**Kick-off: guarded FPV quadcopter with 4K camera**

Our customers film inside houses, workshops and sports halls, close to people. They need a small quadcopter with guarded propellers, flown from a live picture, that records in 4K. We plan 1,000 a year.

**Size and mass**
- 85 mm class, measured diagonally between motors.
- No more than 130 x 130 x 70 mm over everything.
- Under 100 g ready to fly, the limit of the weight class our customers fly in.

**What it carries**
- The camera set is chosen, about 25 g in all. The camera is 19 mm wide, with M2 threads in its sides and a 160 degree lens.
- The recorder and the video transmitter are 33 mm square boards with M2 holes on a 25.5 mm square. Both run warm, at 4 W and 3.5 W.
- Packs come in several makes: two cells, 7.4 V, 450 mAh, XT30 plug, 16 mm wide, about 60 mm long and 11.5 to 12.5 mm thick.

**Flight**
- Full thrust of at least four times its weight at 7.4 V.
- Four minutes of hover on one pack.
- It must hover level with the pack fitted.
- Motor shake must not spoil the picture.

**Duty and environment**
- Dry air, 5 to 35 °C.
- It will hit walls. After a bump at 2 m/s, from any side, nothing may be broken, the lens glass must be untouched and the pack must still be in place.
- Propellers get damaged and must be changeable in the field.

**Service**
- Settings are loaded through a standard micro-USB plug, up to 8.5 mm thick. The pack may be out for this.
- Loss of the radio signal must stop the motors.

Processes and suppliers are open.

**Design reasoning**

Heights count from the belly faces of the motor pads. The canopy side is negative, and the nose points to +y.

**What the brief works out to**

- At 91 g, each rotor carries 23 g in hover and must reach 91 g at full throttle.
- If a bump at 2 m/s stops the craft in 2 mm, the deceleration is 2² / (2 x 0.002) = 1,000 m/s². The camera head of about 34 g then pushes with 34 N, and the pack of 27 g with 27 N. These are means: if the rings give like a spring, the peaks are twice as high, 68 N and 54 N.

**Getting thrust out of an 85 mm diagonal**

1. *Propeller size.* The diagonal puts the motors 60 mm apart. Propellers of 2.5 inches (63.5 mm) would overlap. At 40 mm the disc area falls to 62%, and ideal hover power rises by about a quarter. I take 51 mm. The guards are 56.2 mm across, which leaves 3.8 mm between neighbours and 1.5 mm at the blade tips.

2. *Motor.* I choose a bought 1102 outrunner, 13,500 rpm/V, driving directly.
   - At 58,000 rpm its back EMF is 4.3 V. Current is (7.4 - 4.3) / 0.44 ohm = 7.05 A, and torque 7.05 x 0.71 = 5 mN m.
   - I estimate 105 g of thrust there, still to be tested.
   - Thrust runs through an E-clip, a washer and the bearing into the motor base, held by three M1.4 screws.
   - Each speed controller's bridges carry 12 A steadily.

3. *Propeller.* Moulded PA6, two blades, pressed on the plain 1.5 mm shaft so that it can be pulled off and replaced. The 1.44 mm bore grips over 4 mm, or 19 mm². If the nylon relaxes to 10 MPa, at a friction of 0.15, it still holds 28 N and 21 mN m. The rotor needs 1 N and 5 mN m.

**One frame that is also the bumper**

4. *One piece or several.* A flat plate with four separate guards needs joints where the bumps arrive. I make rings, struts, motor pads, board posts and pack cradle as one PP moulding. Sintered PA12 would be up to about 12% heavier for the same shape. PP stiffens and loses toughness near 5 °C, so the bump test must be done cold.

5. *Rings and struts.* The rings are 6 mm tall, with walls from 0.8 mm at the edges to 1.4 mm at the parting. Forked struts fall 7 mm from pad to ring, so the ring surrounds the blades while the motor sits on the pad. Bowed bridges tie the rings together. Two short stubs stand at the nose.

**Where the heavy things go**

6. *Pack on the belly.* With the head's 34 g at about -28, the pack's 27 g at +2 and the other 30 g near -7, the centre of mass is at about -12, almost in the propeller plane at -11. A pack on top of the video boards would raise it by about 13 mm and cover the recorder's heat sink.

7. *Pack grip.* The cradle is 16.3 mm wide inside and 13.5 mm high. Two hollow EPDM strips, 2.3 mm tall, snap into the floor bars and are pressed by 0.3 to 1.3 mm over the range of packs. An end stop would fix the balance, so there is none, and the pack slides to trim. I estimate 11 N of hold on a 12 mm pack and 3 N on an 11.5 mm one. Alone, the strips would let a 12 mm pack slide 5 mm in a bump at 2 m/s, 3 mm more than the craft's own 2 mm, and a thin one would shift about 16 mm. So a hook-and-loop strap with a rubber grip, 7 mm wide, goes round the pack between the hoops and is drawn tight after trimming. At a pull of 12 N it presses on the pack with 2π x 12 = 75 N in all, and at a friction of 0.4 it holds 30 N against the pack's mean 27 N, but not against the 54 N peak. Four stops on the floor bars' ends leave the strap 0.5 mm of play each way.

**Keeping shake out and knocks off the camera**

8. *Rigid or floating head.* A rigid mount would pass rotor shake, about 450 Hz in hover, straight to the camera. I float the camera and both video boards on four silicone dampers. Soft dampers alone would let a 34 N knock throw the head about, so three stops limit it, where they stand, to 0.7 mm up and down and 0.6 mm sideways. Hard against its stops, the camera still clears the blades by at least 2 mm.

9. *Base and carrier.* Both are sintered PA12. It is tough, melts only near 180 °C, and forms the open cage and cross holes that a mould would need slides for. At 1,000 a year, powder printing copes.

10. *Lens.* A TPU hood snaps onto the lens head. Its petals stand 7.5 mm and 4 mm ahead of the lens. Against a flat wall, loose pack plugs aside, the lower petal touches first, and the rings follow 1.2 mm later.

**Electronics and wiring**

11. *Flight board.* One FR4 board carries the processor, inertial sensor and four speed controllers. It sits on silicone grommets, 0.45 mm clear of the rings. The 2.4 GHz receiver is taped to it.

12. *Leads.* Three leads run from each motor over the ring's belly edge and are soldered to the flight board. The supply leads end in an XT30 at the nose, and the red one has a 40 A fuse in it. The video harness is 20 mm long, enough to work its plug but too short to reach a propeller.

13. *USB.* The socket stands upright ahead of the front hoop, so that a plug 8.5 mm thick has under 0.1 mm to pass by with the pack out.

**Making**

- Frame: PP, straight-pull mould, bridges and rungs drafted 1 degree both ways from the parting.
- Propellers: PA6, moulded in two hands, gated into the hub.
- Lens hood: TPU, straight-pull mould.
- Mount base and carrier: PA12 powder, printed with their plates level, dyed.
- Flight board: FR4, eight layers, parts on both sides.
- Bought: motors, camera set, receiver, antenna, pack, dampers, grommets, strips, strap, fuse, connectors and screws.

**Assembly and service**

1. Snap the strips into the floor bars, then screw on the motors.
2. Seat the flight board on its grommets and solder in the motor leads from the belly side.
3. Pull the dampers into the base and drive the four post screws.
4. Lay on the empty carrier, pull the dampers through its deck and drive the stop screws through the open cage.
5. Add transmitter, harness plug, spacers, recorder and stack screws.
6. Fit camera, hood and antenna.
7. Set up over USB. Then check motor directions and the signal-loss stop with a pack plugged in, since USB doesn't power the motors, and with the propellers still off.
8. Press on the propellers, lay the strap in the cradle, slide the pack through it, trim the balance and draw the strap tight.

**Check against the brief**

| Target | Verdict |
|---|---|
| 85 mm class | Met: 84.9 mm |
| 130 x 130 x 70 mm | Met: 116.2 wide, 117.4 long, 57.9 high; loose pack plugs add about 3 mm in length and 4 mm in height |
| Under 100 g | 91 g estimated; weigh the first article |
| Camera set and packs fit | Camera set: met, with 19.2 mm between the cheeks for the 19 mm camera, 34.2 mm inside the rim for the 33 mm boards, and holes on 25.5 mm; the hood's place in the picture is still open. Packs: met up to 12 mm thick; one of 12.5 mm leaves the strips 1.0 mm, and their rubber alone is 0.95 mm, so their walls must be thinned, and sliding it by hand is to be tested |
| Thrust four times weight | 4 x 105 / 91 = 4.6 estimated; to be tested |
| Four minutes of hover | 22 W for motors and 7.5 W for video, on 80% of 3.3 Wh, give about 5 minutes; to be tested |
| Hovers level | To be tested. The pack must sit about 20 mm back, where its front end only just covers the front hoop; the balance must be worked out from weighed parts before that hoop's place is fixed |
| Picture free of shake | To be tested |
| 5 to 35 °C | To be tested, PP at the cold end and the video boards' 7.5 W at the warm end; how hot they and the carrier get isn't worked out yet |
| Bump: nothing broken, glass untouched | To be tested |
| Bump: pack in place | To be tested, nose-first and tail-first, with a thin pack too. The strap's 30 N and the strips' 3 N or more stand against a mean of 27 N, but a 54 N peak would make the pack slip. How far must be worked out, and a firmer grip or an adjustable stop added, before release. With the strap left slack, a pack can leave the front hoop from its trimmed place |
| Propellers changeable | To be tested: there are no screws, but a new hub grips harder than the relaxed 28 N |
| Micro-USB | To be tested, pack out: a plug of the full 8.5 mm has almost no clearance at the front hoop, less than mouldings vary, so the hoop must move back first |
| Signal loss stops motors | To be tested on every craft; the flight board does it |

**Soldered motors and a fuse**

- Plugs small enough for the motor leads are rated for 1 to 2 A, and full throttle would put 7 A through them. So the leads are soldered, and a motor change takes an iron.
- Full throttle draws 4 x 7.05 + 1 = 29 A. At three quarters of its rating, the fuse in the red supply lead must be of 29 / 0.75 = 39 A, so I take 40 A. A full pack sags from 8.4 to 7.4 V at 29 A, which makes 0.034 ohm. It drives about 250 A into a short, six times the fuse's rating, and blows it.
- There is no current limit. A blocked motor draws 22 A until its controller cuts off. The fuse won't catch that, so the cut-off must be tested.

**Weak spots still open**
- Each controller's bridge loses 2 W at full throttle, so the board's temperature needs measuring.
- The frame's mould shuts off at only 1.8 degrees beside the hoops and will wear there; the hoops' inner flanks need more slope.
- The hood's side petals show at the edge of a picture 160 degrees wide. They must be shortened or spread, and the glass's cover checked again.

design.py (build123d, millimetres) builds the pieces and their assembly, and ends with product, the parts list, where each made piece names the folder of its shop programs. Its other words: bodies: what moves as one, the first standing still; joins: how the copies of a body hold; joints: a tree, each at 0 in the pose drawn; cables: drawn only; order: each copy with the way it comes from, and how far; show: about six seconds of the product at work; yearly: how many are made in a year; spec: the ratings, loads, sizes and flows of such a product; drives: what moves each axis; balances: it walks, flies, swims or balances. Part 1 of 2:

FILE: design.py
"""85 mm guarded FPV quadcopter with a 4K camera, lying on its back: belly up, nose toward +y, thrust toward -z."""

import functools
from math import cos, dist, hypot, radians, sin, sqrt, tan

from build123d import *


# Heights (names that end in _z) count from the outer face of the motor pads; the canopy side is negative.
motor_pitch = 60
stack_pattern = 25.5  # the standard whoop pattern of flight and video boards, turned 45 deg
post_radius = stack_pattern / sqrt(2)
draft = 1

# Frame: guard rings
ring_top_z, parting_z, ring_bottom_z = -7, -9.5, -13
ring_top_radii, ring_bottom_radii = (26.65, 27.5), (27.2, 28.0)
ring_throat, ring_throat_z, ring_widest = 26.6, -8.9, 28.1
ring_middle = 27

# Frame: motor pads and forked struts, which lie on a shallow dome
pad_thickness, pad_flat, dome_knee, dome_slope = 1.6, 6, 14.5, 23
petal_edge = [(25.3, 14.6), (22.2, 9.9), (19, 5.7), (16, 2.7), (13.8, 1.4), (11, 1.05), (7.5, 1.4), (5, 2.3)]  # along an arm, across it
petal_corner = 3.5
fork_edge = [(26.8, 13.4), (24.6, 10.2), (22.5, 7.3), (20, 4.2), (17.3, 1.5)]
fork_notch = [(16, 0.4), (15.6, 0)]
strut_chamfer, fork_chamfer, chamfer_depth = 0.55, 0.2, 0.8
pad_bore, pad_lobe, pad_lobe_radius = 4.2, 1.5, 2.7
pad_window_span, pad_window_width = (4.7, 7.6), 1.9
pip_radius, pip_diameter = 11.5, 0.7
motor_circle, motor_thread, motor_pitch_of_thread, motor_hole = 6.6, 1.4, 0.3, 1.6  # the standard face of 1102 motors: 3 x M1.4

# Frame: post brackets, bridges and cradle
bracket_thickness, bracket_chamfer = 1, 0.3
bracket_nose = [(16.1, 0), (16.5, 1.4), (17.4, 2.9), (17.9, 5.6)]
bracket_waist = [(20.5, 4.8), (20, 3.4), (21.2, 1.7), (23, 0.9)]
bracket_stem = [(25.2, 0.85), (26.4, 1.3), (26.9, 2.9)]
gusset_out, gusset_span, gusset_width, gusset_depth = 18.8, (2.5, 5), 0.9, 1.3  # under each bracket, from beside the grommet to the ring
rung_out, rung_size, rung_bottom_z = 27.2, (1.1, 7), -12.5
post_diameter, post_end_z, post_pilot, post_pilot_depth = 2.6, -14.2, 0.9, 4.3
bridge_width, bridge_radius, bridge_blends = 1.3, 25, (0.8, 3.5)  # the blends into the rings: inner side, outer side
side_bridge, tail_bridge, nose_bridge = 42.6, 44.2, 42
bridge_top_z, bridge_bottom_z = -7.8, -12
tail_rung, tail_rung_size, tail_rung_top_z, tail_rung_bottom_z = 36, (7, 1.1), -9, -12.5
tongue_width, tongue_end_z, tongue_corner = 4.7, -16, 1.6
stub_span, stub_front, stub_width, stub_top_z, stub_bottom_z = (10.2, 20), 55.3, 2.6, -7.3, -11.5
cradle_width, cradle_wall, hoop_top_z, hoop_lead_in = 18.3, 1, 9.3, 0.4
hoop_pitch, hoop_width = 18, 2.5
floor_top_z, floor_thickness, floor_span = -5.2, 1.5, (3.9, 7.3)
strap_stop_place, strap_stop_size = (8.9, 5.95), (0.95, 3.9, 8)  # on the ends of the floor bars, so that the strap can't slide
rail_top_z, rail_length, leg_span = -6, 25.2, (7.3, 12.3)

# Motor, size 1102, bought whole: lengths count from its mounting face toward the propeller
flange_thickness, lobe_diameter, lobe_fillet = 1.4, 2.9, 1.1
base_hub_diameter, tube_diameter, tube_end, base_bore = 5.1, 4.8, 5, 3.3
bearing_bore, bearing_diameter, bearing_width = 1.5, 4, 1.2  # 681X
balls, ball_diameter, ball_circle = 6, 0.7, 2.7
stator_start, stator_diameter, stator_length, teeth = 2.5, 11, 2, 9
yoke_diameter, tooth_width, shoe_start, shoe_width = 6.2, 1.2, 4.95, 2.9
coil_span, coil_widths, coil_heights = (3.2, 4.85), (2.15, 3), (3.1, 3.5)
tab_width, tab_heights = 3, (0.25, 0.6)  # the base's tab, on which the sleeve holds the leads
lead_height, lead_end, lead_pitch, lead_diameter, sleeve_span, sleeve_wall = 0.9, 7.2, 0.85, 0.6, (4.6, 7), 0.2
magnets, magnet_angle, magnet_bore, magnet_start = 12, 25, 11.4, 2
bell_diameter, bell_bore, bell_start, bell_end = 13.6, 12.6, 1.8, 5.5
comb_start, spigot_start, cap_inside, cap_outside, cap_chamfer, cap_hub_diameter, cap_end = 3.4, 4.9, 5.7, 6.5, 0.5, 4, 7.4
cap_recess, cap_vents, cap_vent_diameter, cap_vent_circle = 11.2, 6, 2.6, 7.6
collar_diameter, shaft_span, shaft_point = 2.2, (-1.2, 12), 0.3
washer_thickness, washer_diameter = 0.4, 2.3
groove_diameter, clip_thickness, clip_diameter = 1.2, 0.3, 3  # DIN 6799, size 1.2

# Propeller, 51 mm: 1.2 inches of pitch on its chord, 1.5 at no lift, so that full throttle draws about 7 A
hub_diameter, hub_length, blade_height = 4.8, 4.4, 2.2
hub_bore, hub_lead_in = 1.44, 0.3  # the whole bore grips the standard 1.5 shaft, and slips at 20 mN m once the nylon has relaxed
blade_camber, blade_lands = 0.04, (0.3, 0.25)  # share of the chord; thickness of the leading and the trailing edge
blade_rows = [
    (1.3, 1.3, -1.3, 1.3, 1.3), (4, 2.1, -2.2, 2, 1.1), (7, 3, -3.3, 2.6, 0.9), (10, 3.6, -4, 2.8, 0.8), (13, 3.7, -4, 2.5, 0.75),
    (16, 3.5, -3.7, 2.1, 0.7), (19, 3.1, -3.2, 1.6, 0.7), (22, 2.5, -2.6, 1.1, 0.7), (24, 1.8, -2.2, 0.8, 0.7), (25, 0.9, -2, 0.55, 0.7), (25.4, -0.2, -1.8, 0.3, 0.65)]

# Flight board and what it carries; its own x and y run along its edges
board_top_z, board_thickness, board_size, board_corner, board_scallop, board_hole = -11.4, 1, 31, 2.75, 28.5, 3.4
motor_pads_out, motor_pads_along, motor_pad_hole = 11.9, 6.7, 0.7  # three soldered leads from each motor
plug_press = 0.04
usb_out, usb_height, usb_legs, usb_hole = 14.6, 4.9, 6.6, 0.8
usb_wall, usb_flare = 0.25, 0.5
grommet_diameter, grommet_flange = 4.4, 2.2  # free; bracket and mount base squeeze the flanges by 0.3 and 0.4
supply_out, supply_pitch, supply_hole = 7.6, 3.2, 1.8
receiver_pads_out, video_pads_out, pad_pitch = 3.4, 7, 1.5  # two rows of four solder pads
receiver_size, receiver_place, tape_thickness = 10, (-2.1, -8), 1  # its corner clears the ring and its tower the floor bar, so that the board floats; square
tape_outline = [(-4, 5), (-4, 3.6), (0.8, -1.2), (-2.7, -5), (3.3, -5), (4.7, 5)]  # notched, so that it lies on bare board and the receiver stands clear of the parts under it
tower_place, tower_width, tower_height = (-3, -1.4), 3.6, 3.4

# Mount: base, dampers and carrier
base_thickness, arm_width, foot_hole, deck_thickness = 2.4, 4.6, 1.5, 1.4
side_damper, front_damper = (10.5, 0), (6.3, 20.5)  # the head's centre of mass, at y = 13, lies between the pairs
damper_pad, damper_pocket, damper_bore, damper_neck, damper_ball, damper_length, damper_head, damper_lead_in = 7.6, 5.6, 1.6, 3.2, 6, 3.2, (5.2, 0.9), 0.3
front_stop, rear_stop = (6.5, 9.5), (0, -11.4)
stop_pad, stop_shoulder, stop_diameter, stop_hole, stop_head, stop_travel = 8.8, 6.6, 4, 5.2, 7, 0.7  # the deck floats between a shoulder and a screw's head
base_bottom_z = post_end_z - base_thickness
deck_top_z = base_bottom_z - damper_length
deck_bottom_z = deck_top_z - deck_thickness
deck_front = 23.2
rim_side, rim_width, rim_corner, rim_top_z, rim_bottom_z, bar_round = 39.4, 2.6, 2.5, -31.8, -35, 1.1
leg_width, leg_knee_z, leg_root, leg_span_out = 3.2, -27.5, 22, (22.8, 26)
cheek_inside, cheek_thickness, cheek_span, cheek_corner = 9.6, 3, (14.8, 39), 4
boss_diameter, boss_end_z, boss_pilot = 4.6, -24.4, 1.6
video_size, video_thickness, video_hole, spacer_length, spacer_diameter = 33, 1, 2.2, 4, 3.6
video_socket_out, video_socket_size, video_plug_size = 14.4, (4.4, 7, 1.5), (4.2, 5.6, 1)  # Pico-Lock, four ways at 1.0, open toward the board's edge
camera_place, camera_tilt, camera_size, camera_back = (0, 33, -28), 10, (19, 12.5, 19.6), 7.5
camera_screw_pitch, lens_diameter, lens_end = 8, 14, 16.5
lens_neck, lens_start = 12, 7  # the M12 barrel behind the lens's head
hood_start, hood_collar, hood_root, hood_flare, hood_wall = 6.4, 4, 9.5, 18, 1.2
hood_bore, hood_bead, hood_spigot = 13.8, 13, 18.2  # the collar grips the lens's head, and the bead snaps in behind it
ear_width, ear_length, ear_play = 10, 2.5, 0.05  # an ear on the camera's canopy side keeps the petals out of its view
hood_notch, long_petal, short_petal = 16, (24, 9.6), (20.5, 9)  # each petal: how far it reaches, half its width
antenna_root, antenna_aim, antenna_length, antenna_diameter = (9.8, -20.2, -32.4), (-0.19, -0.87, -0.45), 16, 4.2

# Pack, strap, plugs and fuse
pack_size, pack_front, pack_cap, pack_skin, pack_corner = (16, 59.5, 12), 30.5, (6.6, 3.5), 0.2, 1.2
strip_length, strip_height, strip_wall, strip_sole = 13.4, 2.3, 0.6, 0.35  # a hollow rubber strip on each floor bar, which the pack presses by 0.8
strip_foot, strip_barb = 1, (0.4, 0.7)  # its foot snaps through a slot in the bar
xt30_size, xt30_pins = (10.2, 5.2), 5  # XT30U
craft_sleeve_length = 6
strap_width, strap_thickness, strap_press, strap_tail = 7, 1.2, 0.04, (-6.5, -4)  # the tail's ends, from the pack's middle
fuse_size, fuse_neck = (3.5, 3.5, 10.5), 1  # in heat-shrink, which grips the red lead at each end

hood_reach = hood_root + (long_petal[0] - hood_start) * tan(radians(hood_flare))
pad_height = round(-camera_place[2] + long_petal[0] * sin(radians(camera_tilt)) + hood_reach * cos(radians(camera_tilt)), 2)
motor_centres = [(sx * motor_pitch / 2, sy * motor_pitch / 2) for sx, sy in ((1, 1), (-1, 1), (-1, -1), (1, -1))]
damper_places = [(side * x, y) for x, y in (side_damper, front_damper) for side in (1, -1)]
stop_places = [front_stop, (-front_stop[0], front_stop[1]), rear_stop]
motor_pads_places = [Rot(0, 0, 90 * k) * Pos(motor_pads_out, (-1) ** (k + 1) * motor_pads_along) * Rot(0, 0, -90) for k in range(4)]
usb_place, supply_place, receiver_pads_place = (Rot(0, 0, -45) * Pos(0, out) for out in (usb_out, supply_out, receiver_pads_out))
video_pads_place = Rot(0, 0, 90) * Pos(0, video_pads_out)
FLOOR = (Align.CENTER, Align.CENTER, Align.MIN)


def turned(*profile):
    """A solid of revolution about z from (radius, z) corners."""
    with BuildPart() as body:
        with BuildSketch(Plane.XZ):
            Polygon(*profile, align=None)
        revolve()
    return body.part


def tube(outside, inside, start, end):
    return turned((inside / 2, start), (outside / 2, start), (outside / 2, end), (inside / 2, end))


def crest(radius):
    """Height of the struts' crest at that distance from a motor."""
    bend = (dome_knee - pad_flat) / sin(radians(dome_slope))
    on_arc = min(max(radius, pad_flat), dome_knee) - pad_flat
    return sqrt(bend**2 - on_arc**2) - bend - max(radius - dome_knee, 0) * tan(radians(dome_slope))


def dome_line(drop):
    with BuildLine() as line:
        at = lambda radius: (radius, crest(radius) - drop)
        Line(at(0), at(pad_flat))
        ThreePointArc(at(pad_flat), at((pad_flat + dome_knee) / 2), at(dome_knee))
        Line(at(dome_knee), at(ring_middle))
    return line.line


def strut_window(edge, bevel):
    """What is cut from the dome inside that edge: drafted walls, and a chamfer that follows the crest."""
    def outline(grow, height):
        points = []
        for k, (x, y) in enumerate(edge):
            along = (Vector(edge[min(k + 1, len(edge) - 1)]) - Vector(edge[max(k - 1, 0)])).normalized()
            x, y = x - along.Y * grow, y + along.X * grow
            points.append(Vector(x, y, height(hypot(x, y))))
        beyond = Vector(0.9 * (points[0].X + points[-1].X), 0.9 * (points[0].Y + points[-1].Y), points[0].Z)
        return Wire([Edge.make_spline(points, parameters=stations), Edge.make_line(points[-1], beyond), Edge.make_line(beyond, points[0])])

    stations = [sum(dist(a, b) for a, b in zip(edge[:k], edge[1:k + 1])) for k in range(len(edge))]
    return Solid.make_loft([outline(-0.25, lambda r: ring_bottom_z), outline(0, lambda r: crest(r) - chamfer_depth),
                            outline(1.25 * bevel, lambda r: crest(r) + chamfer_depth / 4), outline(1.25 * bevel, lambda r: 2)], ruled=True)


def guard():
    """One ring with its struts and motor pad; the outward diagonal is at 45 deg."""
    petal = strut_window([*petal_edge, (petal_corner, petal_corner), *((y, x) for x, y in reversed(petal_edge))], strut_chamfer)
    half = fork_edge + fork_notch
    fork = strut_window([*((x, -y) for x, y in half[:-1]), *reversed(half)], fork_chamfer)
    with BuildPart() as part:
        with BuildSketch(Plane.XZ):
            with BuildLine():
                add([dome_line(0), dome_line(pad_thickness)])
                for radius in (0, ring_middle):
                    Line((radius, crest(radius)), (radius, crest(radius) - pad_thickness))
            make_face()
        revolve()
        with PolarLocations(0, 4):
            add([petal, fork], mode=Mode.SUBTRACT)
        with BuildSketch(Plane.XY.offset(1)):
            with PolarLocations(pad_window_span[0], 4):
                Polygon((0, -pad_window_width / 2), (pad_window_span[1] - pad_window_span[0], 0), (0, pad_window_width / 2), align=None)
            fillet(vertices(), 0.3)
            Circle(pad_bore / 2)
            with PolarLocations(pad_lobe_radius - pad_lobe / 2, 3, start_angle=105):
                SlotCenterToCenter(pad_lobe, pad_lobe)
            with PolarLocations(motor_circle / 2, 3, start_angle=45):
                Circle(motor_hole / 2)
        extrude(amount=-4, mode=Mode.SUBTRACT)
        with BuildSketch(Plane.XZ):
            with BuildLine():
                inside = Polyline((ring_top_radii[1], ring_top_z), (ring_top_radii[0], ring_top_z), (ring_throat, ring_throat_z),
                                  (ring_bottom_radii[0], ring_bottom_z), (ring_bottom_radii[1], ring_bottom_z), (ring_widest, parting_z))
                TangentArc(inside @ 1, inside @ 0, tangent=(-sin(radians(2 * draft)), cos(radians(2 * draft))))
            make_face()
        revolve()
    return part.part


def across_parting(outline, top_z, bottom_z):
    """A rib drafted both ways from the parting; outline(inset) gives its plan."""
    return Solid.make_loft([outline(abs(z - parting_z) * tan(radians(draft))).moved(Pos(0, 0, z)) for z in (bottom_z, parting_z, top_z)], ruled=True)


def bar(x, y, length, width):
    return lambda inset: Wire.make_rect(length - 2 * inset, width - 2 * inset, Plane((x, y, 0)))


def bridge(distance):
    """A bowed bar between two rings, blended into both."""
    def outline(inset):
        with BuildSketch() as plan:
            with Locations((distance + bridge_radius, 0)):
                Circle(bridge_radius + bridge_width / 2 - inset)
                Circle(bridge_radius - bridge_width / 2 + inset, mode=Mode.SUBTRACT)
            with Locations(motor_centres[0], motor_centres[3]):
                Circle(ring_top_radii[1] + 0.1 - inset)
            with Locations((distance + 1, 0)):
                Rectangle(8, 22, mode=Mode.INTERSECT)
            for near, blend in zip((distance - 1, distance + bridge_width - 0.3), bridge_blends):
                fillet(vertices().filter_by_position(Axis.X, near, near + bridge_width), blend + inset)
        return plan.sketch.wire()
    return outline


def bracket(with_stem):
    """The plate that carries a post, along +x; its stem runs out to a rung."""
    with BuildPart() as part:
        with BuildSketch(Plane.XY.offset(parting_z)):
            with BuildLine():
                nose = Spline(*((x, -y) for x, y in reversed(bracket_nose[1:])), *bracket_nose)
                waist = Spline(*bracket_waist, *(bracket_stem if with_stem else []))
                other = mirror(waist, about=Plane.XZ)
                Line(nose @ 1, waist @ 0)
                Line(nose @ 0, other @ 0)
                x, y = bracket_stem[-1] if with_stem else bracket_waist[-1]
                Polyline((x, y), *([(rung_out + 0.3, y), (rung_out + 0.3, -y)] if with_stem else []), (x, -y))
            make_face()
        extrude(amount=bracket_thickness, dir=(0, 0, 1))
        chamfer(edges().group_by(Axis.Z)[-1].filter_by(GeomType.BSPLINE), bracket_chamfer)
    return part.part


def tail_tongue():
    """The rung at the tail, and the rounded tongue under it."""
    with BuildPart() as part:
        add(across_parting(bar(0, -tail_rung, *tail_rung_size), tail_rung_top_z, tongue_end_z))
        with BuildSketch(Plane.XZ):
            with Locations((0, tail_rung_top_z)):
                Trapezoid(tongue_width + 0.2, tail_rung_top_z - tongue_end_z, 90 - draft, rotation=180, align=(Align.CENTER, Align.MIN))
                fillet(vertices().group_by(Axis.Y)[0], tongue_corner)
                Rectangle(tail_rung_size[0], tail_rung_top_z - tail_rung_bottom_z, align=(Align.CENTER, Align.MAX))
        extrude(amount=2 * tail_rung, mode=Mode.INTERSECT)
    return part.part


def cradle():
    """Two rails between the rings, two floor bars with stops for the strap, and two hoops with a lead-in for the pack."""
    top = cradle_width / 2
    foot = top + (hoop_top_z - parting_z) * tan(radians(draft))
    with BuildPart() as part:
        with BuildSketch(Plane.YZ):
            Polygon((0, parting_z), (rail_length / 2, parting_z), (leg_span[1], floor_top_z), ((hoop_pitch + hoop_width) / 2, hoop_top_z),
                    ((hoop_pitch - hoop_width) / 2, hoop_top_z), (leg_span[0], floor_top_z), (floor_span[0], floor_top_z),
                    (floor_span[0], rail_top_z), (0, rail_top_z), align=None)
            mirror(about=Plane.YZ)
        extrude(amount=cradle_width, both=True)
        with BuildSketch(Plane.XZ):
            Polygon((foot, parting_z), (top, hoop_top_z), (-top, hoop_top_z), (-foot, parting_z), (cradle_wall - foot, parting_z),
                    (cradle_wall - top, hoop_top_z - cradle_wall), (top - cradle_wall, hoop_top_z - cradle_wall), (foot - cradle_wall, parting_z), align=None)
            fillet(vertices().group_by(Axis.Y)[-1], 0.8)
        extrude(amount=rail_length, both=True, mode=Mode.INTERSECT)
        with BuildSketch(Plane.XY.offset(floor_top_z)):
            with GridLocations(0, sum(floor_span), 1, 2):
                Rectangle(cradle_width - cradle_wall, floor_span[1] - floor_span[0])
                Rectangle(strip_length + 0.2, strip_foot, mode=Mode.SUBTRACT)
        extrude(amount=-floor_thickness)
        with BuildSketch(Plane.XY.offset(floor_top_z)), GridLocations(2 * strap_stop_place[0], 2 * strap_stop_place[1], 2, 2):
            Rectangle(*strap_stop_size[:2])
        extrude(amount=strap_stop_size[2], taper=draft)
        with BuildSketch(Plane.YZ), Locations((0, hoop_top_z - cradle_wall)), GridLocations(hoop_pitch, 0, 2, 1), GridLocations(hoop_width + 0.2, 0, 2, 1):
            RegularPolygon(hoop_lead_in, 4)
        extrude(amount=top - cradle_wall, both=True, mode=Mode.SUBTRACT)
    return part.part


@functools.cache
def make_frame():
    links = [across_parting(bar(side * sum(stub_span) / 2, stub_front - stub_width / 2, stub_span[1] - stub_span[0], stub_width), stub_top_z, stub_bottom_z) for side in (1, -1)]
    links.append(tail_tongue())
    for turn, distance in zip(range(0, 360, 90), (side_bridge, nose_bridge, side_bridge, tail_bridge)):
        links.append(across_parting(bridge(distance), bridge_top_z, bridge_bottom_z).rotate(Axis.Z, turn))
        links.append(bracket(with_stem=turn != 90).rotate(Axis.Z, turn))
        if turn != 90:
            links.append(across_parting(bar(rung_out, 0, *rung_size), parting_z + bracket_thickness, rung_bottom_z).rotate(Axis.Z, turn))
    with BuildPart() as rings:
        with Locations(motor_centres[0]):
            add(guard())
        mirror(about=Plane.YZ)
        mirror(about=Plane.XZ)
    with BuildPart() as part:
        add(links)
        with BuildSketch(Plane.XY.offset(parting_z)), PolarLocations(gusset_out, 4), GridLocations(0, sum(gusset_span), 1, 2):
            Rectangle(gusset_width, gusset_span[1] - gusset_span[0])
        extrude(amount=-gusset_depth)
        with Locations(*motor_centres):
            Cylinder(ring_top_radii[1] - 0.1, 40, mode=Mode.SUBTRACT)
        add([rings.part, cradle()])
        with Locations(Plane.XY.offset(post_end_z)), PolarLocations(post_radius, 4):
            length = parting_z - post_end_z
            Cone(post_diameter / 2 - length * tan(radians(draft / 2)), post_diameter / 2, length, align=FLOOR)
            Cylinder(post_pilot / 2, post_pilot_depth, align=FLOOR, mode=Mode.SUBTRACT)
        with Locations((0, 0, crest(pip_radius) - 0.3)), GridLocations(motor_pitch, motor_pitch - 2 * pip_radius, 2, 2):
            Cone(pip_diameter / 2 + 0.05, pip_diameter / 2, 0.45, align=FLOOR)
    return part.part


def camber_point(row, hand, share, up=0):
    """A point of a blade's camber line, at that share of the chord from the leading edge."""
    radius, lead, trail, rise, _ = row
    bow = 4 * blade_camber * (lead - trail) * share * (1 - share)
    return Vector(radius, hand * (lead + (trail - lead) * share), blade_height + rise * (0.5 - share) + bow + up)


def blade_section(row, hand):
    """A thin cambered aerofoil; its back faces +z."""
    shares, thickness = [0, 0.1, 0.35, 0.8, 1], row[-1]
    depths = [blade_lands[0], 0.9 * thickness, thickness, 0.9 * thickness, blade_lands[1]]
    back, face = (Edge.make_spline([camber_point(row, hand, share, side * depth / 2) for share, depth in zip(shares, depths)], parameters=shares) for side in (1, -1))
    return Wire([back, Edge.make_line(back @ 1, face @ 1), face, Edge.make_line(face @ 0, back @ 0)])


@functools.cache
def propeller(hand):
    """hand 1 turns anticlockwise about its own +z, the way of its thrust."""
    blade = Solid.make_loft([blade_section(row, hand) for row in blade_rows])
    with BuildPart() as part:
        Cylinder(hub_diameter / 2, hub_length, align=FLOOR, rotation=(0, 0, 90))
        with PolarLocations(0, 2):
            add(blade)
        Hole(hub_bore / 2)
        Cone(hub_bore / 2 + hub_lead_in, hub_bore / 2, hub_lead_in, align=FLOOR, mode=Mode.SUBTRACT)
    return part.part


def make_propeller_ccw():
    return propeller(1)


def make_propeller_cw():
    return propeller(-1)


def flange_plan():
    with BuildSketch() as plan:
        with PolarLocations(motor_circle / 4, 3):
            SlotCenterToCenter(motor_circle / 2, lobe_diameter)
        Circle(base_hub_diameter / 2 + 0.1)
        fillet([v for v in vertices() if hypot(v.X, v.Y) < base_hub_diameter / 2 + 0.2], lobe_fillet)
    return plan.sketch


def make_motor_base():
    with BuildPart() as part:
        extrude(flange_plan(), amount=flange_thickness)
        with Locations((0, 0, tab_heights[0])):
            Box(sleeve_span[1], tab_width, tab_heights[1] - tab_heights[0], align=(Align.MAX, Align.CENTER, Align.MIN))
        Cylinder(base_hub_diameter / 2, stator_start, align=FLOOR)
        Cylinder(tube_diameter / 2, tube_end, align=FLOOR)
        Hole(base_bore / 2)
        with Locations((0, 0, 0), (0, 0, tube_end - bearing_width)):
            Cylinder(bearing_diameter / 2, bearing_width, align=FLOOR, mode=Mode.SUBTRACT)
        with PolarLocations(motor_circle / 2, 3):
            Hole(motor_thread / 2)
    return part.part


def make_lamination():
    """The interlocked stack of ten sheets, with its epoxy coat."""
    with BuildPart() as part:
        with BuildSketch(Plane.XY.offset(stator_start)):
            with PolarLocations(shoe_start, teeth):
                Rectangle(shoe_start, tooth_width, align=(Align.MAX, Align.CENTER))
                Rectangle(1, shoe_width, align=(Align.MIN, Align.CENTER))
            Circle(stator_diameter / 2, mode=Mode.INTERSECT)
            Circle(yoke_diameter / 2)
            Circle(tube_diameter / 2, mode=Mode.SUBTRACT)
        extrude(amount=stator_length)
    return part.part


def make_winding():
    """Nine coils, their crossovers, and three tails."""
    middle = stator_start + stator_length / 2
    with BuildPart() as coil:
        for x, width, height in zip(coil_span, coil_widths, coil_heights):
            with BuildSketch(Plane.YZ.offset(x)), Locations((0, middle)):
                RectangleRounded(width, height, 0.3 * width)
        loft()
        with Locations((0, 0, middle)):
            Box(stator_diameter, tooth_width, stator_length, mode=Mode.SUBTRACT)
    with BuildPart() as part:
        with PolarLocations(0, teeth):
            add(coil.part)
        add(tube(7.4, 5.8, 1.7, 2.2))
        with Locations((-3.3, 0, tab_heights[1])):
            Box(0.7, 2 * lead_pitch + 0.8, lead_diameter + 0.1, align=FLOOR)
            Box(0.5, 1, 1.3, align=FLOOR)
        with BuildSketch(Plane.YZ.offset(-3.3)), Locations((0, lead_height)), GridLocations(lead_pitch, 0, 3, 1):
            Circle(lead_diameter / 2 - 0.02)
        extrude(amount=3.3 - lead_end)
    return part.part


def make_lead_sleeve():
    low, high = tab_heights[0] - sleeve_wall, lead_height + lead_diameter / 2 + sleeve_wall
    with BuildPart() as part:
        with BuildSketch(Plane.YZ.offset(-sleeve_span[0])):
            with Locations((0, (low + high) / 2)):
                RectangleRounded(tab_width + 2 * sleeve_wall, high - low, 0.45)
            with Locations((0, sum(tab_heights) / 2)):
                Rectangle(tab_width, tab_heights[1] - tab_heights[0], mode=Mode.SUBTRACT)
            with Locations((0, lead_height)), GridLocations(lead_pitch, 0, 3, 1):
                Circle(lead_diameter / 2 + 0.01, mode=Mode.SUBTRACT)
        extrude(amount=sleeve_span[0] - sleeve_span[1])
    return part.part


def make_bearing_outer():
    with BuildPart() as part:
        add(tube(bearing_diameter, 3.2, 0, bearing_width))
        with Locations((0, 0, bearing_width / 2)), PolarLocations(ball_circle / 2, balls):
            Sphere(ball_diameter / 2, rotation=(90, 0, 0))
        add(tube(ball_circle + 0.2, ball_circle - 0.2, 0.45, bearing_width - 0.45))  # cage
    return part.part


def make_bearing_inner():
    with BuildPart() as part:
        add(tube(2.2, bearing_bore, 0, bearing_width))
        with Locations((0, 0, bearing_width / 2)):
            Torus(ball_circle / 2, ball_diameter / 2 + 0.02, mode=Mode.SUBTRACT)
    return part.part


def make_shaft():
    start, end = shaft_span
    with BuildPart() as part:
        with Locations((0, 0, start)):
            Cylinder(bearing_bore / 2, end - start, align=FLOOR)
        chamfer(edges().sort_by(Axis.Z)[-1], shaft_point)
        add(tube(collar_diameter, bearing_bore / 2, tube_end, cap_inside))
        add(tube(collar_diameter, groove_diameter, -washer_thickness - clip_thickness, -washer_thickness), mode=Mode.SUBTRACT)
    return part.part


def make_bell_cap():
    """It seats on the shaft's collar, and its comb spaces the magnets."""
    rim, spigot, hub, bore = bell_diameter / 2, bell_bore / 2, cap_hub_diameter / 2, bearing_bore / 2
    with BuildPart() as part:
        add(turned((bore, cap_inside), (cap_recess / 2, cap_inside), (cap_recess / 2, spigot_start), (magnet_bore / 2, spigot_start), (magnet_bore / 2, comb_start), (spigot, comb_start),
                   (spigot, bell_end), (rim, bell_end), (rim, cap_outside - cap_chamfer), (rim - cap_chamfer, cap_outside), (hub, cap_outside), (hub, cap_end), (bore, cap_end)))
        with PolarLocations(0, magnets):
            Cylinder(rim, spigot_start, magnet_angle, align=None, mode=Mode.SUBTRACT)
        with PolarLocations(cap_vent_circle / 2, cap_vents):
            Hole(cap_vent_diameter / 2)
    return part.part


def make_flux_ring():
    with BuildPart() as part:
        add(tube(bell_diameter, bell_bore, bell_start, bell_end))
    return part.part


def make_magnet():
    with BuildPart() as part:
        with BuildSketch(Plane.XZ):
            with Locations((magnet_bore / 2, magnet_start)):
                Rectangle((bell_bore - magnet_bore) / 2, spigot_start - magnet_start, align=Align.MIN)
        revolve(revolution_arc=magnet_angle)
    return part.part


def make_washer():
    with BuildPart() as part:
        add(tube(washer_diameter, bearing_bore + 0.05, -washer_thickness, 0))
    return part.part


def make_clip():
    with BuildPart() as part:
        with BuildSketch(Plane.XY.offset(-washer_thickness)):
            Circle(clip_diameter / 2)
            Circle(groove_diameter / 2, mode=Mode.SUBTRACT)
            Polygon((0, -0.5), (0.4, -0.5), (1.6, -1), (1.6, 1), (0.4, 0.5), (0, 0.5), align=None, mode=Mode.SUBTRACT)
        extrude(amount=-clip_thickness)
    return part.part


def screw(thread, length, head, height, point=0.15):
    """A pan head screw with a cross recess; the face under its head is at z = 0."""
    with BuildPart() as part:
        Cylinder(head / 2, height, align=FLOOR)
        fillet(edges().sort_by(Axis.Z)[-1], 0.4 * height)
        with Locations((0, 0, height)), PolarLocations(0, 2, angular_range=180):
            Box(0.6 * head, 0.15 * head, 1.2 * height, mode=Mode.SUBTRACT)
        add(turned((0, 0), (0, -length), (thread / 2 - point, -length), (thread / 2, point - length), (thread / 2, 0)))
    return part.part


def make_motor_screw():
    return screw(motor_thread, 3, 2.5, 0.8)


def make_nylon_motor_screw():
    return screw(motor_thread, 3, 2.5, 0.8)


def make_post_screw():
    return screw(1.2, 6, 3.2, 0.8, point=0.3)


def make_stack_screw():
    return screw(2, 10, 3.5, 1.3, point=0.4)


def make_stop_screw():
    with BuildPart() as part:
        Cylinder(stop_head / 2, 0.5, align=FLOOR)
        add(screw(2, 6, 3.5, 1.3, point=0.4))
    return part.part


def make_camera_screw():
    return screw(2, 6, 3.5, 1.3)


def board_plan():
    with BuildSketch() as plan:
        RectangleRounded(board_size, board_size, board_corner)
        with PolarLocations(motor_pitch / sqrt(2), 4):
            Circle(board_scallop, mode=Mode.SUBTRACT)
        with GridLocations(stack_pattern, stack_pattern, 2, 2):
            Circle(board_hole / 2, mode=Mode.SUBTRACT)
    return plan.sketch


def make_flight_board():
    with BuildPart() as part:
        extrude(board_plan(), amount=board_thickness)
        with Locations(*motor_pads_places), GridLocations(pad_pitch, 0, 3, 1):
            Hole(motor_pad_hole / 2)
        for place, pitch, hole in ((usb_place, usb_legs, usb_hole), (supply_place, supply_pitch, supply_hole)):
            with Locations(place), GridLocations(pitch, 0, 2, 1):
                Hole(hole / 2)
    return part.part


def make_usb_socket():
    mouth = [(-3.45, -0.95), (3.45, -0.95), (3.45, 0.15), (2.7, 0.95), (-2.7, 0.95), (-3.45, 0.15)]
    with BuildPart() as part:
        for wall, levels, mode in ((usb_wall, (0, usb_height - usb_flare, usb_height), Mode.ADD), (0, (usb_height - 3.5 - usb_flare, usb_height - usb_flare, usb_height), Mode.SUBTRACT)):
            for z, flare in zip(levels, (0, 0, 0.7 * usb_flare)):
                with BuildSketch(Plane.XY.offset(z)):
                    Polygon(*mouth, align=None)
                    offset(amount=wall + flare + 0.01, kind=Kind.INTERSECTION)
            loft(ruled=True, mode=mode)
        with Locations((0, -0.35, 0)):
            Box(5, 0.6, usb_height - usb_flare - 0.4, align=FLOOR)  # tongue
        with Locations((0, 0, usb_height - usb_flare)), GridLocations(6.8, 2.2, 2, 2):
            Box(1.6, 1.4, usb_flare, align=FLOOR, mode=Mode.SUBTRACT)  # the flare is four lips
        with BuildSketch(), GridLocations(usb_legs, 0, 2, 1):
            Rectangle(0.3, 0.6)
        extrude(amount=-board_thickness - 0.2)
    return part.part


def make_grommet():
    waist, half = board_hole / 2, board_thickness / 2
    with BuildPart() as part:
        add(tube(grommet_diameter, post_diameter, -half - grommet_flange, half + grommet_flange))
        fillet([e for e in edges().filter_by(GeomType.CIRCLE) if e.radius > waist], 0.5)
        add(tube(grommet_diameter + 1, board_hole, -half, half), mode=Mode.SUBTRACT)
    return part.part


def make_receiver_tape():
    with BuildPart() as part:
        with BuildSketch():
            Polygon(*tape_outline, align=None)
        extrude(amount=tape_thickness)
    return part.part


def make_receiver():
    with BuildPart() as part:
        Box(receiver_size, receiver_size, 0.7, align=FLOOR)
        for x, y, *size in ((*tower_place, tower_width, tower_width, tower_height), (1.8, -0.2, 4, 4, 1.5), (2.6, -3.6, 2.5, 1.8, 1.3), (-0.2, -3.6, 1, 1.6, 1.1)):  # tower antenna, radio, crystal, filter
            with Locations((x, y)):
                Box(*size, align=FLOOR)
        with BuildSketch(Plane.XY.offset(tower_height)), Locations(tower_place):
            with GridLocations(1.6, 1.6, 2, 2):
                Rectangle(1.3, 1.3)
            Circle(0.75, mode=Mode.SUBTRACT)
        extrude(amount=-2, mode=Mode.SUBTRACT)
    return part.part


def mount_plan():
    """What base and deck share: a cross from post to post, and a link along each side to the front dampers"""
    corners = [Vector(p) for p in (side_damper, front_stop, front_damper, (0, post_radius))]
    with BuildSketch() as plan:
        for start, end in zip(corners, corners[1:]):
            SlotCenterPoint((start + end) / 2, end, arm_width - 0.6)
        mirror(about=Plane.YZ)
        with PolarLocations(0, 2, angular_range=180):
            SlotCenterToCenter(2 * post_radius, arm_width)
        with Locations(*damper_places):
            Circle(damper_pad / 2)
        with Locations(*stop_places):
            Circle(stop_pad / 2)
    return plan.sketch


def damper_hole(top_z):
    """The seat of a damper's neck, with a lead-in at each end."""
    neck, mouth, bottom_z = damper_neck / 2, damper_neck / 2 + damper_lead_in, top_z - deck_thickness
    return turned((0, bottom_z), (mouth, bottom_z), (neck, bottom_z + damper_lead_in), (neck, top_z - damper_lead_in), (mouth, top_z), (0, top_z))


def make_mount_base():
    """Its ends trap the grommets; it has a pocket for each damper's head, and three stops that pass through the deck"""
    stop_end_z = deck_bottom_z - stop_travel
    with BuildPart() as part:
        with BuildSketch(Plane.XY.offset(post_end_z)):
            add(mount_plan())
            with PolarLocations(post_radius, 4):
                Circle(foot_hole / 2, mode=Mode.SUBTRACT)
        extrude(amount=-base_thickness)
        with Locations(*stop_places):
            add(turned((0, base_bottom_z), (stop_shoulder / 2, base_bottom_z), (stop_shoulder / 2, deck_top_z + stop_travel), (stop_diameter / 2, deck_top_z + stop_travel),
                       (stop_diameter / 2, stop_end_z + 0.3), (stop_diameter / 2 - 0.3, stop_end_z), (0, stop_end_z)))
            Hole(boss_pilot / 2)
        with Locations(*damper_places):
            add([tube(damper_pocket, 0, base_bottom_z + deck_thickness, post_end_z), damper_hole(base_bottom_z + deck_thickness)], mode=Mode.SUBTRACT)
    return part.part


def make_damper():
    """A hollow silicone ball with a neck and a head at each end. It is pulled in by two tails, which are then cut off"""
    bore, neck, head, half = damper_bore / 2, damper_neck / 2, damper_head[0] / 2, damper_length / 2
    with BuildPart() as part:
        with BuildSketch(Plane.XZ):
            with BuildLine():
                end = half + deck_thickness
                line = Polyline((damper_ball / 2 - 1.2, 0), (bore, half - 0.5), (bore, end + damper_head[1]), (neck, end + damper_head[1]), (head, end + 0.5), (head, end),
                                (neck, end), (neck, half), (head - 0.3, half))
                TangentArc((damper_ball / 2, 0), line @ 1, tangent=(0, 1))
                Line((damper_ball / 2, 0), line @ 0)
            make_face()
        revolve()
        mirror(about=Plane.XY)
    return part.part


camera_frame = Pos(camera_place) * Rot(-camera_tilt, 0, 0)


def cage_rim():
    with BuildPart() as part:
        with BuildSketch(Plane.XY.offset(rim_top_z)):
            RectangleRounded(rim_side, rim_side, rim_corner, rotation=45)
            RectangleRounded(rim_side - 2 * rim_width, rim_side - 2 * rim_width, 1, rotation=45, mode=Mode.SUBTRACT)
        extrude(amount=rim_bottom_z - rim_top_z)
        fillet(edges().filter_by(Plane.XY), bar_round)
        Box(2 * cheek_inside + 2, rim_side, -2 * rim_bottom_z, align=(Align.CENTER, Align.MIN, Align.MAX), mode=Mode.SUBTRACT)
    return part.part


def cage_leg():
    """From a boss on +x, round the boards' corner, into the rim."""
    (inside, outside), foot_z, under_z = leg_span_out, (rim_top_z + rim_bottom_z) / 2 - 0.3, boss_end_z + 0.3
    with BuildPart() as part:
        with BuildSketch(Plane.XZ):
            Polygon((post_radius, deck_top_z), (post_radius, under_z), (inside, under_z), (inside, foot_z), (outside, foot_z), (outside, leg_knee_z), (leg_root, deck_top_z), align=None)
            fillet([vertices().sort_by_distance(corner)[0] for corner in ((outside, leg_knee_z), (leg_root, deck_top_z))], 3)
        extrude(amount=leg_width / 2, both=True)
        fillet([e for e in edges().filter_by(Plane.XZ) if e.center().X > inside + 0.1 and e.center().Z > foot_z + 0.1], bar_round)
    return part.part


def make_carrier():
    """The cage of the video boards and the cheeks of the camera."""
    with BuildPart() as part:
        add([cage_rim(), *(cage_leg().rotate(Axis.Z, turn) for turn in (0, 180, 270))])
        with BuildSketch(Plane.XY.offset(deck_top_z)):  # deck
            add(mount_plan())
            with Locations((0, cheek_span[0])):
                Rectangle(2 * cheek_inside + 2, deck_front - cheek_span[0], align=(Align.CENTER, Align.MIN))
            with Locations(*stop_places):
                Circle(stop_hole / 2, mode=Mode.SUBTRACT)
        extrude(amount=-deck_thickness)
        with BuildSketch(Plane.YZ.offset(cheek_inside)):
            with Locations((cheek_span[0], deck_top_z)):
                Rectangle(cheek_span[1] - cheek_span[0], deck_top_z - rim_bottom_z, align=(Align.MIN, Align.MAX))
            fillet(vertices().group_by(Axis.X)[-1].sort_by(Axis.Y)[0], cheek_corner)
            chamfer(vertices().group_by(Axis.X)[-1].sort_by(Axis.Y)[-1], 1.5)
            chamfer(vertices().group_by(Axis.X)[0].sort_by(Axis.Y)[0], 1)  # leads the boards in
            with Locations(Location(camera_place[1:], -camera_tilt)), GridLocations(0, camera_screw_pitch, 1, 2):
                Circle(1.1, mode=Mode.SUBTRACT)
        one = extrude(amount=cheek_thickness)
        mirror(one, about=Plane.YZ)
        with Locations((0, 0, boss_end_z)), PolarLocations(post_radius, 4):
            Cylinder(boss_diameter / 2, deck_bottom_z - boss_end_z, align=FLOOR)
            Cylinder(boss_pilot / 2, deck_top_z - boss_end_z, align=FLOOR, mode=Mode.SUBTRACT)
        with Locations(*damper_places):
            add(damper_hole(deck_top_z), mode=Mode.SUBTRACT)
    return part.part


def video_board(*parts):
    """A 33 mm board on the 25.5 pattern with its larger parts: x, y, z of the underside, and sizes."""
    with BuildPart() as part:
        with BuildSketch():
            RectangleRounded(video_size, video_size, 2.5)
            with GridLocations(stack_pattern, stack_pattern, 2, 2):
                Circle(video_hole / 2, mode=Mode.SUBTRACT)
        extrude(amount=video_thickness)
        for x, y, z, *size in parts:
            with Locations((x, y, z)):
                Box(*size, align=FLOOR)
    return part.part


def make_transmitter():
    with BuildPart() as part:
        add(video_board((0, 0, -1.6, 20, 20, 1.6), (0, 0, 1, 10, 10, 1.2), (-5, 13.6, 1, 4, 4, 2), (2, -13.6, 1, 6, 3, 1.6)))
        with Locations((-video_socket_out, 0, video_thickness)):
            Box(*video_socket_size, align=(Align.MIN, Align.CENTER, Align.MIN))
            with Locations((0, 0, 0.2)):
                Box(video_plug_size[0] - 1, *video_plug_size[1:], align=(Align.MIN, Align.CENTER, Align.MIN), mode=Mode.SUBTRACT)
                Box(2, 2, video_socket_size[2], align=(Align.MIN, Align.CENTER, Align.MIN), mode=Mode.SUBTRACT)  # keyway
    return part.part


def make_video_plug():
    """Along x from its back"""
    length, width, height = video_plug_size
    with BuildPart() as part:
        Box(length, width + plug_press, height + plug_press, align=(Align.MIN, Align.CENTER, Align.CENTER))
        Box(2.9, 1.9, height, align=(Align.MIN, Align.CENTER, Align.MIN))  # key
    return part.part


def make_recorder():
    with BuildPart() as part:
        add(video_board((0, -13.4, 1, 12, 4, 1.8), (-10, 0, 1, 13, 13, 1.6), (13.4, 0, 1, 4, 9, 1.2), (3.5, 0, 1, 12, 12, 1.2)))
        with BuildSketch():  # heat sink
            RectangleRounded(video_size - 0.6, video_size - 0.6, 2)
            with GridLocations(stack_pattern + 3, stack_pattern + 3, 2, 2):
                RectangleRounded(8, 8, 2, mode=Mode.SUBTRACT)
        extrude(amount=-3.6)
        with Locations((0, 0, -3.6)), GridLocations(2.6, 0, 7, 1):
            Box(1.4, video_size - 4, 3, mode=Mode.SUBTRACT)
        with Locations((-video_size / 2, 0, 1.8)):
            Box(12, 11.2, 0.9, align=(Align.MIN, Align.CENTER, Align.CENTER), mode=Mode.SUBTRACT)  # for a microSD card, 11 x 15
    return part.part


def make_spacer():
    with BuildPart() as part:
        add(tube(spacer_diameter, video_hole, 0, spacer_length))
    return part.part


def make_camera():
    """It looks along +y; its screws lie in the plane y = 0."""
    with BuildPart() as part:
        with Locations((0, -camera_back, 0)):
            Box(*camera_size, align=(Align.CENTER, Align.MIN, Align.CENTER))
        fillet(edges().filter_by(Axis.Y), 2)
        add(turned((0, 0), (lens_neck / 2, 0), (lens_neck / 2, lens_start), (lens_diameter / 2, lens_start), (lens_diameter / 2, lens_end - 0.4), (lens_diameter / 2 - 0.4, lens_end),
                   (5.6, lens_end), (5.6, lens_end - 1), (0, lens_end - 1)), rotation=(-90, 0, 0))
        for side in (1, -1):
            with Locations(Plane.YZ.offset(side * camera_size[0] / 2)), GridLocations(0, camera_screw_pitch, 1, 2):
                Cylinder(1, 7, mode=Mode.SUBTRACT)
    return part.part


def make_lens():
    with BuildPart() as part:
        with BuildSketch(Plane.XZ):
            with BuildLine():
                rim = Polyline((0, lens_end), (0, lens_end - 1), (5.6, lens_end - 1), (5.6, lens_end - 0.7))
                TangentArc(rim @ 0, rim @ 1, tangent=(1, 0))
            make_face()
        revolve()
    return part.part


def hood_outside(z):
    return hood_root + (z - hood_start) * tan(radians(hood_flare))


def make_lens_hood():
    """A flared hood along z with two long petals (on y) and two short ones (on x)."""
    bore, bead, back, end, throat = hood_bore / 2, hood_bead / 2, camera_size[1] - camera_back, long_petal[0] + 1, hood_start + hood_collar
    flat, tip = camera_size[2] / 2 + ear_play, back - ear_length
    with BuildPart() as petals:
        Cylinder(2 * hood_root, hood_notch - 1, align=FLOOR)
        for plane, (reach, half) in ((Plane.XZ, long_petal), (Plane.YZ, short_petal)):
            with BuildSketch(plane), Locations((0, hood_notch - 2)):
                Ellipse(half, reach - hood_notch + 2)
            extrude(amount=2 * hood_root, both=True)
    with BuildPart() as part:
        add(turned((0, back), (hood_spigot / 2, back), (hood_root, hood_start), (hood_outside(end), end), (0, end)).rotate(Axis.Z, 45))
        with BuildSketch(Plane.XY.offset(hood_notch - 1)):
            Rectangle(ear_width, flat + hood_wall + 0.2, align=(Align.CENTER, Align.MIN))
        extrude(amount=tip - hood_notch + 1, taper=draft)
        with BuildSketch(Plane.YZ):
            Polygon((0, tip), (flat + 0.3, tip), (flat, tip + 0.6), (flat, back), (0, back), align=None)
        extrude(amount=ear_width, both=True, mode=Mode.SUBTRACT)
        add(turned((0, back), (lens_diameter / 2 + 0.1, back), (bead, lens_start - 0.7), (bead, lens_start), (bore, lens_start), (bore, throat),
                   (hood_outside(throat) - hood_wall, throat), (hood_outside(end) - hood_wall, end), (0, end)).rotate(Axis.Z, 45), mode=Mode.SUBTRACT)
        add(petals.part, mode=Mode.INTERSECT)
    return part.part


def make_antenna():
    """A sleeve dipole in heat-shrink, along z."""
    sleeve = antenna_diameter / 2
    with BuildPart() as part:
        add(turned((0, 0), (sleeve - 0.9, 0), (sleeve - 0.6, 0.5), (sleeve - 0.6, 4.2), (sleeve, 4.6), (sleeve, antenna_length - 1), (sleeve - 0.9, antenna_length),
                   (sleeve - 0.9, antenna_length + 3), (0, antenna_length + 3)))
    return part.part


def pack_slab(start, end, inset):
    with BuildPart() as part:
        with BuildSketch(Plane.XZ.offset(-start)):
            RectangleRounded(pack_size[0] - 2 * inset, pack_size[2] - 2 * inset, pack_corner - inset)
        extrude(amount=start - end)
    return part.part

def make_pack_cell():
    """One pouch of 3.7 V, 450 mAh"""
    with BuildPart() as part:
        Box(pack_size[0] - 2 * pack_skin, pack_size[1] - sum(pack_cap), pack_size[2] / 2 - pack_skin, align=(Align.CENTER, Align.MIN, Align.MIN))
        fillet(edges().filter_by(Axis.Y), pack_corner - pack_skin)
    return part.part


def make_pack_wrap():
    length = pack_size[1] - sum(pack_cap)
    with BuildPart() as part:
        add(pack_slab(0, length, 0))
        add(pack_slab(0, length, pack_skin), mode=Mode.SUBTRACT)
    return part.part


def pack_end(length):
    with BuildPart() as part:
        add(pack_slab(0, length, 0.1))
        fillet(faces().sort_by(Axis.Y)[-1].edges(), 0.9)
    return part.part


def make_pack_head():
    """The taped end over the cells' tabs."""
    return pack_end(pack_cap[0])


def make_pack_foot():
    return pack_end(pack_cap[1])


def make_pack_pad():
    """A D section, whose round back leads the pack in."""
    half, foot, under = (floor_span[1] - floor_span[0]) / 2, strip_foot / 2, -floor_thickness
    with BuildPart() as part:
        with BuildSketch(Plane.YZ):
            with BuildLine():
                outside = Polyline((0, strip_height), (0, under - strip_barb[1]), (foot - 0.2, under - strip_barb[1]), (foot + strip_barb[0], under),
                                   (foot, under), (foot, 0), (half, 0), (half, strip_height - half))
                TangentArc(outside @ 1, outside @ 0, tangent=(0, 1))
            make_face()
            with BuildLine():
                inside = Polyline((0, strip_height - strip_wall), (0, strip_sole), (half - strip_wall, strip_sole), (half - strip_wall, strip_height - half))
                TangentArc(inside @ 1, inside @ 0, tangent=(0, 1))
            make_face(mode=Mode.SUBTRACT)
            mirror(about=Plane.YZ)
        extrude(amount=strip_length / 2, both=True)
    return part.part


def make_pack_strap():
    """Drawn tight round the pack; its tail laps over the top and down one side."""
    with BuildPart() as part:
        with BuildSketch(Plane.XZ):
            RectangleRounded(pack_size[0] + 4 * strap_thickness, pack_size[2] + 4 * strap_thickness, pack_corner + 2 * strap_thickness)
            with Locations(strap_tail):
                Rectangle(40, 40, align=Align.MIN, mode=Mode.INTERSECT)
            RectangleRounded(pack_size[0] + 2 * strap_thickness, pack_size[2] + 2 * strap_thickness, pack_corner + strap_thickness)
            RectangleRounded(pack_size[0] - strap_press, pack_size[2] - strap_press, pack_corner, mode=Mode.SUBTRACT)
        extrude(amount=strap_width / 2, both=True)
    return part.part


def xt30_outline(inset):
    with BuildSketch() as plan:
        Rectangle(xt30_size[0] - 2 * inset, xt30_size[1] - 2 * inset)
        chamfer(vertices().group_by(Axis.X)[0], 1.2 - inset / 2)
        fillet(vertices().group_by(Axis.X)[-1], 1.2 - inset)
    return plan.sketch


def xt30_body(length, grooves):
    """The housing from its back, with the grooves of its grip: where each starts, and its width."""
    with BuildPart() as part:
        extrude(xt30_outline(0), amount=length)
        for start, width in grooves:
            with BuildSketch(Plane.XY.offset(start)):
                add(xt30_outline(0))
                add(xt30_outline(0.25), mode=Mode.SUBTRACT)
            extrude(amount=width, mode=Mode.SUBTRACT)
    return part.part


def make_craft_plug():
    """XT30U-M, along z from its back."""
    with BuildPart() as part:
        add(xt30_body(9.6, [(0.6, 2.4)]))
        extrude(xt30_outline(0.6).moved(Pos(0, 0, 3.8)), amount=6, mode=Mode.SUBTRACT)
        with Locations((0, 0, -2)), GridLocations(xt30_pins, 0, 2, 1):
            Cylinder(1, 10.5, align=FLOOR)
    return part.part


def make_pack_plug():
    """XT30U-F, along z from its back."""
    with BuildPart() as part:
        add(xt30_body(3.6, [(0.6, 1), (2, 1)]))
        extrude(xt30_outline(0.65).moved(Pos(0, 0, 3.6)), amount=5.6)
        with Locations((0, 0, 3.6)), GridLocations(0, xt30_size[1] - 1.3, 1, 2):
            Cylinder(0.6, 6, align=FLOOR, mode=Mode.SUBTRACT)
        with GridLocations(xt30_pins, 0, 2, 1):
            with Locations((0, 0, 4)):
                Cylinder(1, 6, align=FLOOR, mode=Mode.SUBTRACT)
            with Locations((0, 0, -2)):
                Cylinder(1.35, 2, align=FLOOR)
    return part.part


def make_craft_sleeve():
    with BuildPart() as part:
        add(turned((1, 0), (1, -craft_sleeve_length), (1.2, -craft_sleeve_length), (1.2, -3.2), (1.5, -2.4), (1.5, 0)))
    return part.part


def make_pack_sleeve():
    with BuildPart() as part:
        add(tube(3.4, 2.7, -14, 0))
    return part.part


def make_balance_plug():
    """JST XHP-3, along z from its back."""
    with BuildPart() as part:
        Box(9.8, 4.6, 0.8, align=FLOOR)
        Box(8.2, 3.4, 7.5, align=FLOOR)
        with Locations((0, 2, 0)), GridLocations(5, 0, 2, 1):
            Box(0.8, 1, 6.5, align=FLOOR)
        with GridLocations(2.5, 0, 3, 1):
            Box(1.9, 2.2, 4, mode=Mode.SUBTRACT)
    return part.part


def make_fuse():
    """A block fuse in heat-shrink, along z."""
    with BuildPart() as part:
        with Locations((0, 0, fuse_neck)):
            Box(*fuse_size, align=FLOOR)
        fillet(edges().filter_by(Axis.Z), 0.8)
        for z in (0, fuse_neck + fuse_size[2]):
            add(tube(2.6, 2, z, z + fuse_neck))
    return part.part


# Places
stand = Pos(0, 0, pad_height)
rotors = ["front left", "front right", "rear right", "rear left"]
blade_angles = [90, 76, 130, 104]
motor_frames = [stand * Pos(x, y, -pad_thickness) * Rot(0, 0, 45 + 90 * k) * Rot(180, 0, 0) for k, (x, y) in enumerate(motor_centres)]
propeller_frames = [stand * Pos(x, y, -pad_thickness - cap_end) * Rot(0, 0, angle) * Rot(180, 0, 0) for (x, y), angle in zip(motor_centres, blade_angles)]
motor_screw_places = lambda k, turns: [motor_frames[k] * Rot(0, 0, turn) * Pos(motor_circle / 2, 0, -pad_thickness) * Rot(180, 0, 0) for turn in turns]
nylon_turns = [240, 120, 240, 120]
board_frame = stand * Pos(0, 0, board_top_z - board_thickness) * Rot(0, 0, 45)
on_board = board_frame * Pos(0, 0, board_thickness)
receiver_frame = stand * Pos(*receiver_place, board_top_z + 1)
on_posts = lambda z: [stand * Rot(0, 0, turn) * Pos(post_radius, 0, z) for turn in range(0, 360, 90)]
transmitter_z = boss_end_z - video_thickness
recorder_z = transmitter_z - spacer_length - video_thickness
transmitter_frame = stand * Pos(0, 0, transmitter_z) * Rot(0, 0, 45)
video_plug_frame = transmitter_frame * Pos(-video_socket_out - 1, 0, video_thickness + 0.2 + video_plug_size[2] / 2)
recorder_frame = stand * Pos(0, 0, recorder_z) * Rot(0, 0, 45)
lens_frame = stand * camera_frame * Rot(-90, 0, 0)
antenna_frame = stand * Plane(antenna_root, z_dir=antenna_aim).location
pack_top = hoop_top_z - cradle_wall
pack_frame = stand * Pos(0, pack_front - pack_size[1] + pack_cap[1], pack_top - pack_size[2] / 2)
cell_length = pack_size[1] - sum(pack_cap)
craft_plug_frame = stand * Pos(-1.3, 45.3, -2) * Rot(0, 0, 19) * Rot(20, 0, 0) * Rot(90, 90, 0)
pack_plug_frame = stand * Pos(-22.6, 43.6, 9.6) * Rot(0, 0, 189) * Rot(44, 0, 0) * Rot(90, 90, 0)
balance_plug_frame = stand * Pos(-1, 53.6, 4) * Rot(0, 0, 84) * Rot(0, 12, 0) * Rot(68, 0, 0) * Rot(90, 90, 0)
fuse_frame = stand * Pos(-12.9, 27, 1.1) * Rot(-90, 0, 0)  # across the fork of a strut

if __name__ == "__main__":
    base, lamination, winding, lead_sleeve, outer, inner = make_motor_base(), make_lamination(), make_winding(), make_lead_sleeve(), make_bearing_outer(), make_bearing_inner()
    shaft, cap, flux_ring, magnet, washer, clip = make_shaft(), make_bell_cap(), make_flux_ring(), make_magnet(), make_washer(), make_clip()
    motor_screw, nylon_screw, post_screw, stack_screw, camera_screw = make_motor_screw(), make_nylon_motor_screw(), make_post_screw(), make_stack_screw(), make_camera_screw()
    grommet, damper, spacer = make_grommet(), make_damper(), make_spacer()
    stop_screw, cell, pad, craft_sleeve, pack_sleeve = make_stop_screw(), make_pack_cell(), make_pack_pad(), make_craft_sleeve(), make_pack_sleeve()
    assembly = Compound(children=[
        stand * make_frame(),  # Frame-1
        *[at * base for at in motor_frames],  # Motor base
        *[at * lamination for at in motor_frames],  # Lamination
        *[at * winding for at in motor_frames],  # Winding
        *[at * lead_sleeve for at in motor_frames],  # Lead sleeve
        *[at * Pos(0, 0, z) * outer for at in motor_frames for z in (0, tube_end - bearing_width)],  # Bearing outer ring
        *[at * Pos(0, 0, z) * inner for at in motor_frames for z in (0, tube_end - bearing_width)],  # Bearing inner ring
        *[at * shaft for at in motor_frames],  # Shaft
        *[at * cap for at in motor_frames],  # Bell cap
        *[at * flux_ring for at in motor_frames],  # Flux ring
        *[at * Rot(0, 0, k * 360 / magnets) * magnet for at in motor_frames for k in range(magnets)],  # Magnet
        *[at * washer for at in motor_frames],  # Washer
        *[at * clip for at in motor_frames],  # Clip
        *[at * make_propeller_ccw() for at in propeller_frames[0::2]],  # Propeller CCW
        *[at * make_propeller_cw() for at in propeller_frames[1::2]],  # Propeller CW
        *[at * motor_screw for k in range(4) for at in motor_screw_places(k, (0, 360 - nylon_turns[k]))],  # Motor screw
        *[at * nylon_screw for k in range(4) for at in motor_screw_places(k, (nylon_turns[k],))],  # Nylon motor screw
        board_frame * make_flight_board(),  # Flight board-1
        on_board * usb_place * make_usb_socket(),  # USB socket-1
        *[at * grommet for at in on_posts(board_top_z - board_thickness / 2)],  # Grommet
        receiver_frame * Pos(0, 0, -1) * make_receiver_tape(),  # Receiver tape-1
        receiver_frame * make_receiver(),  # Receiver-1
        stand * make_mount_base(),  # Mount base-1
        *[at * Rot(180, 0, 0) * post_screw for at in on_posts(base_bottom_z)],  # Post screw
        *[stand * Pos(*at, deck_top_z + damper_length / 2) * damper for at in damper_places],  # Damper
        stand * make_carrier(),  # Carrier-1
        *[stand * Pos(*at, deck_bottom_z - stop_travel) * Rot(180, 0, 0) * stop_screw for at in stop_places],  # Stop screw
        transmitter_frame * make_transmitter(),  # Video transmitter-1
        video_plug_frame * make_video_plug(),  # Video plug-1
        *[at * spacer for at in on_posts(transmitter_z - spacer_length)],  # Spacer
        recorder_frame * make_recorder(),  # Recorder-1
        *[at * Rot(180, 0, 0) * stack_screw for at in on_posts(recorder_z)],  # Stack screw
        stand * camera_frame * make_camera(),  # Camera-1
        lens_frame * make_lens(),  # Lens-1
        *[stand * camera_frame * Pos(side * (cheek_inside + cheek_thickness), 0, z * camera_screw_pitch / 2) * Rot(0, side * 90, 0) * camera_screw for side in (1, -1) for z in (1, -1)],  # Camera screw
        lens_frame * make_lens_hood(),  # Lens hood-1
        antenna_frame * make_antenna(),  # Antenna-1
        *[pack_frame * Rot(0, turn, 0) * cell for turn in (0, 180)],  # Pack cell
        pack_frame * make_pack_wrap(),  # Pack wrap-1
        pack_frame * Pos(0, cell_length, 0) * make_pack_head(),  # Pack head-1
        pack_frame * Rot(0, 0, 180) * make_pack_foot(),  # Pack foot-1
        *[stand * Pos(0, side * sum(floor_span) / 2, floor_top_z) * pad for side in (1, -1)],  # Pack pad
        stand * Pos(0, 0, pack_top - pack_size[2] / 2) * make_pack_strap(),  # Pack strap-1
        craft_plug_frame * make_craft_plug(),  # Craft plug-1
        *[craft_plug_frame * Pos(side * xt30_pins / 2, 0) * craft_sleeve for side in (1, -1)],  # Craft sleeve
        pack_plug_frame * make_pack_plug(),  # Pack plug-1
        pack_plug_frame * Pos(xt30_pins / 2, 0) * pack_sleeve,  # Red sleeve-1
        pack_plug_frame * Pos(-xt30_pins / 2, 0) * pack_sleeve,  # Black sleeve-1
        balance_plug_frame * make_balance_plug(),  # Balance plug-1
        fuse_frame * make_fuse(),  # Fuse-1
    ])


def cable(diameter, finish, *way):
    """A cable on the frame through points over the pads' level; a point may be a (point, direction) pair."""
    points = [Vector(p[0] if len(p) == 2 else p) for p in way]
    through = []
    for k, (given, point) in enumerate(zip(way, points)):
        legs = [(b - a).normalized() for a, b in zip(points[max(k - 1, 0):k + 1], points[max(k, 1):k + 2])]
        heading = Vector(given[1]) if len(given) == 2 else sum(legs, Vector())
        through.append(["frame", [round(v, 2) for v in point + Vector(0, 0, pad_height)], [round(v, 3) for v in heading.normalized()]])
    return {"d": diameter, "finish": finish, "through": through}


def terminal(frame, point, heading):
    """A point and a direction on a placed piece, as a cable takes them."""
    at = (frame * Pos(point)).position
    return at - Vector(0, 0, pad_height), (frame * Pos(Vector(point) + Vector(heading))).position - at


def beside(way, offset):
    """The way of the next wire in a flat bundle, that far to the left."""
    left = lambda a, b: Vector(a[1] - b[1], b[0] - a[0]).normalized()
    return [tuple(Vector(p) + left(way[max(k - 1, 0)], way[min(k + 1, len(way) - 1)]) * offset) for k, p in enumerate(way)]


UP, DOWN = (0, 0, 1), (0, 0, -1)
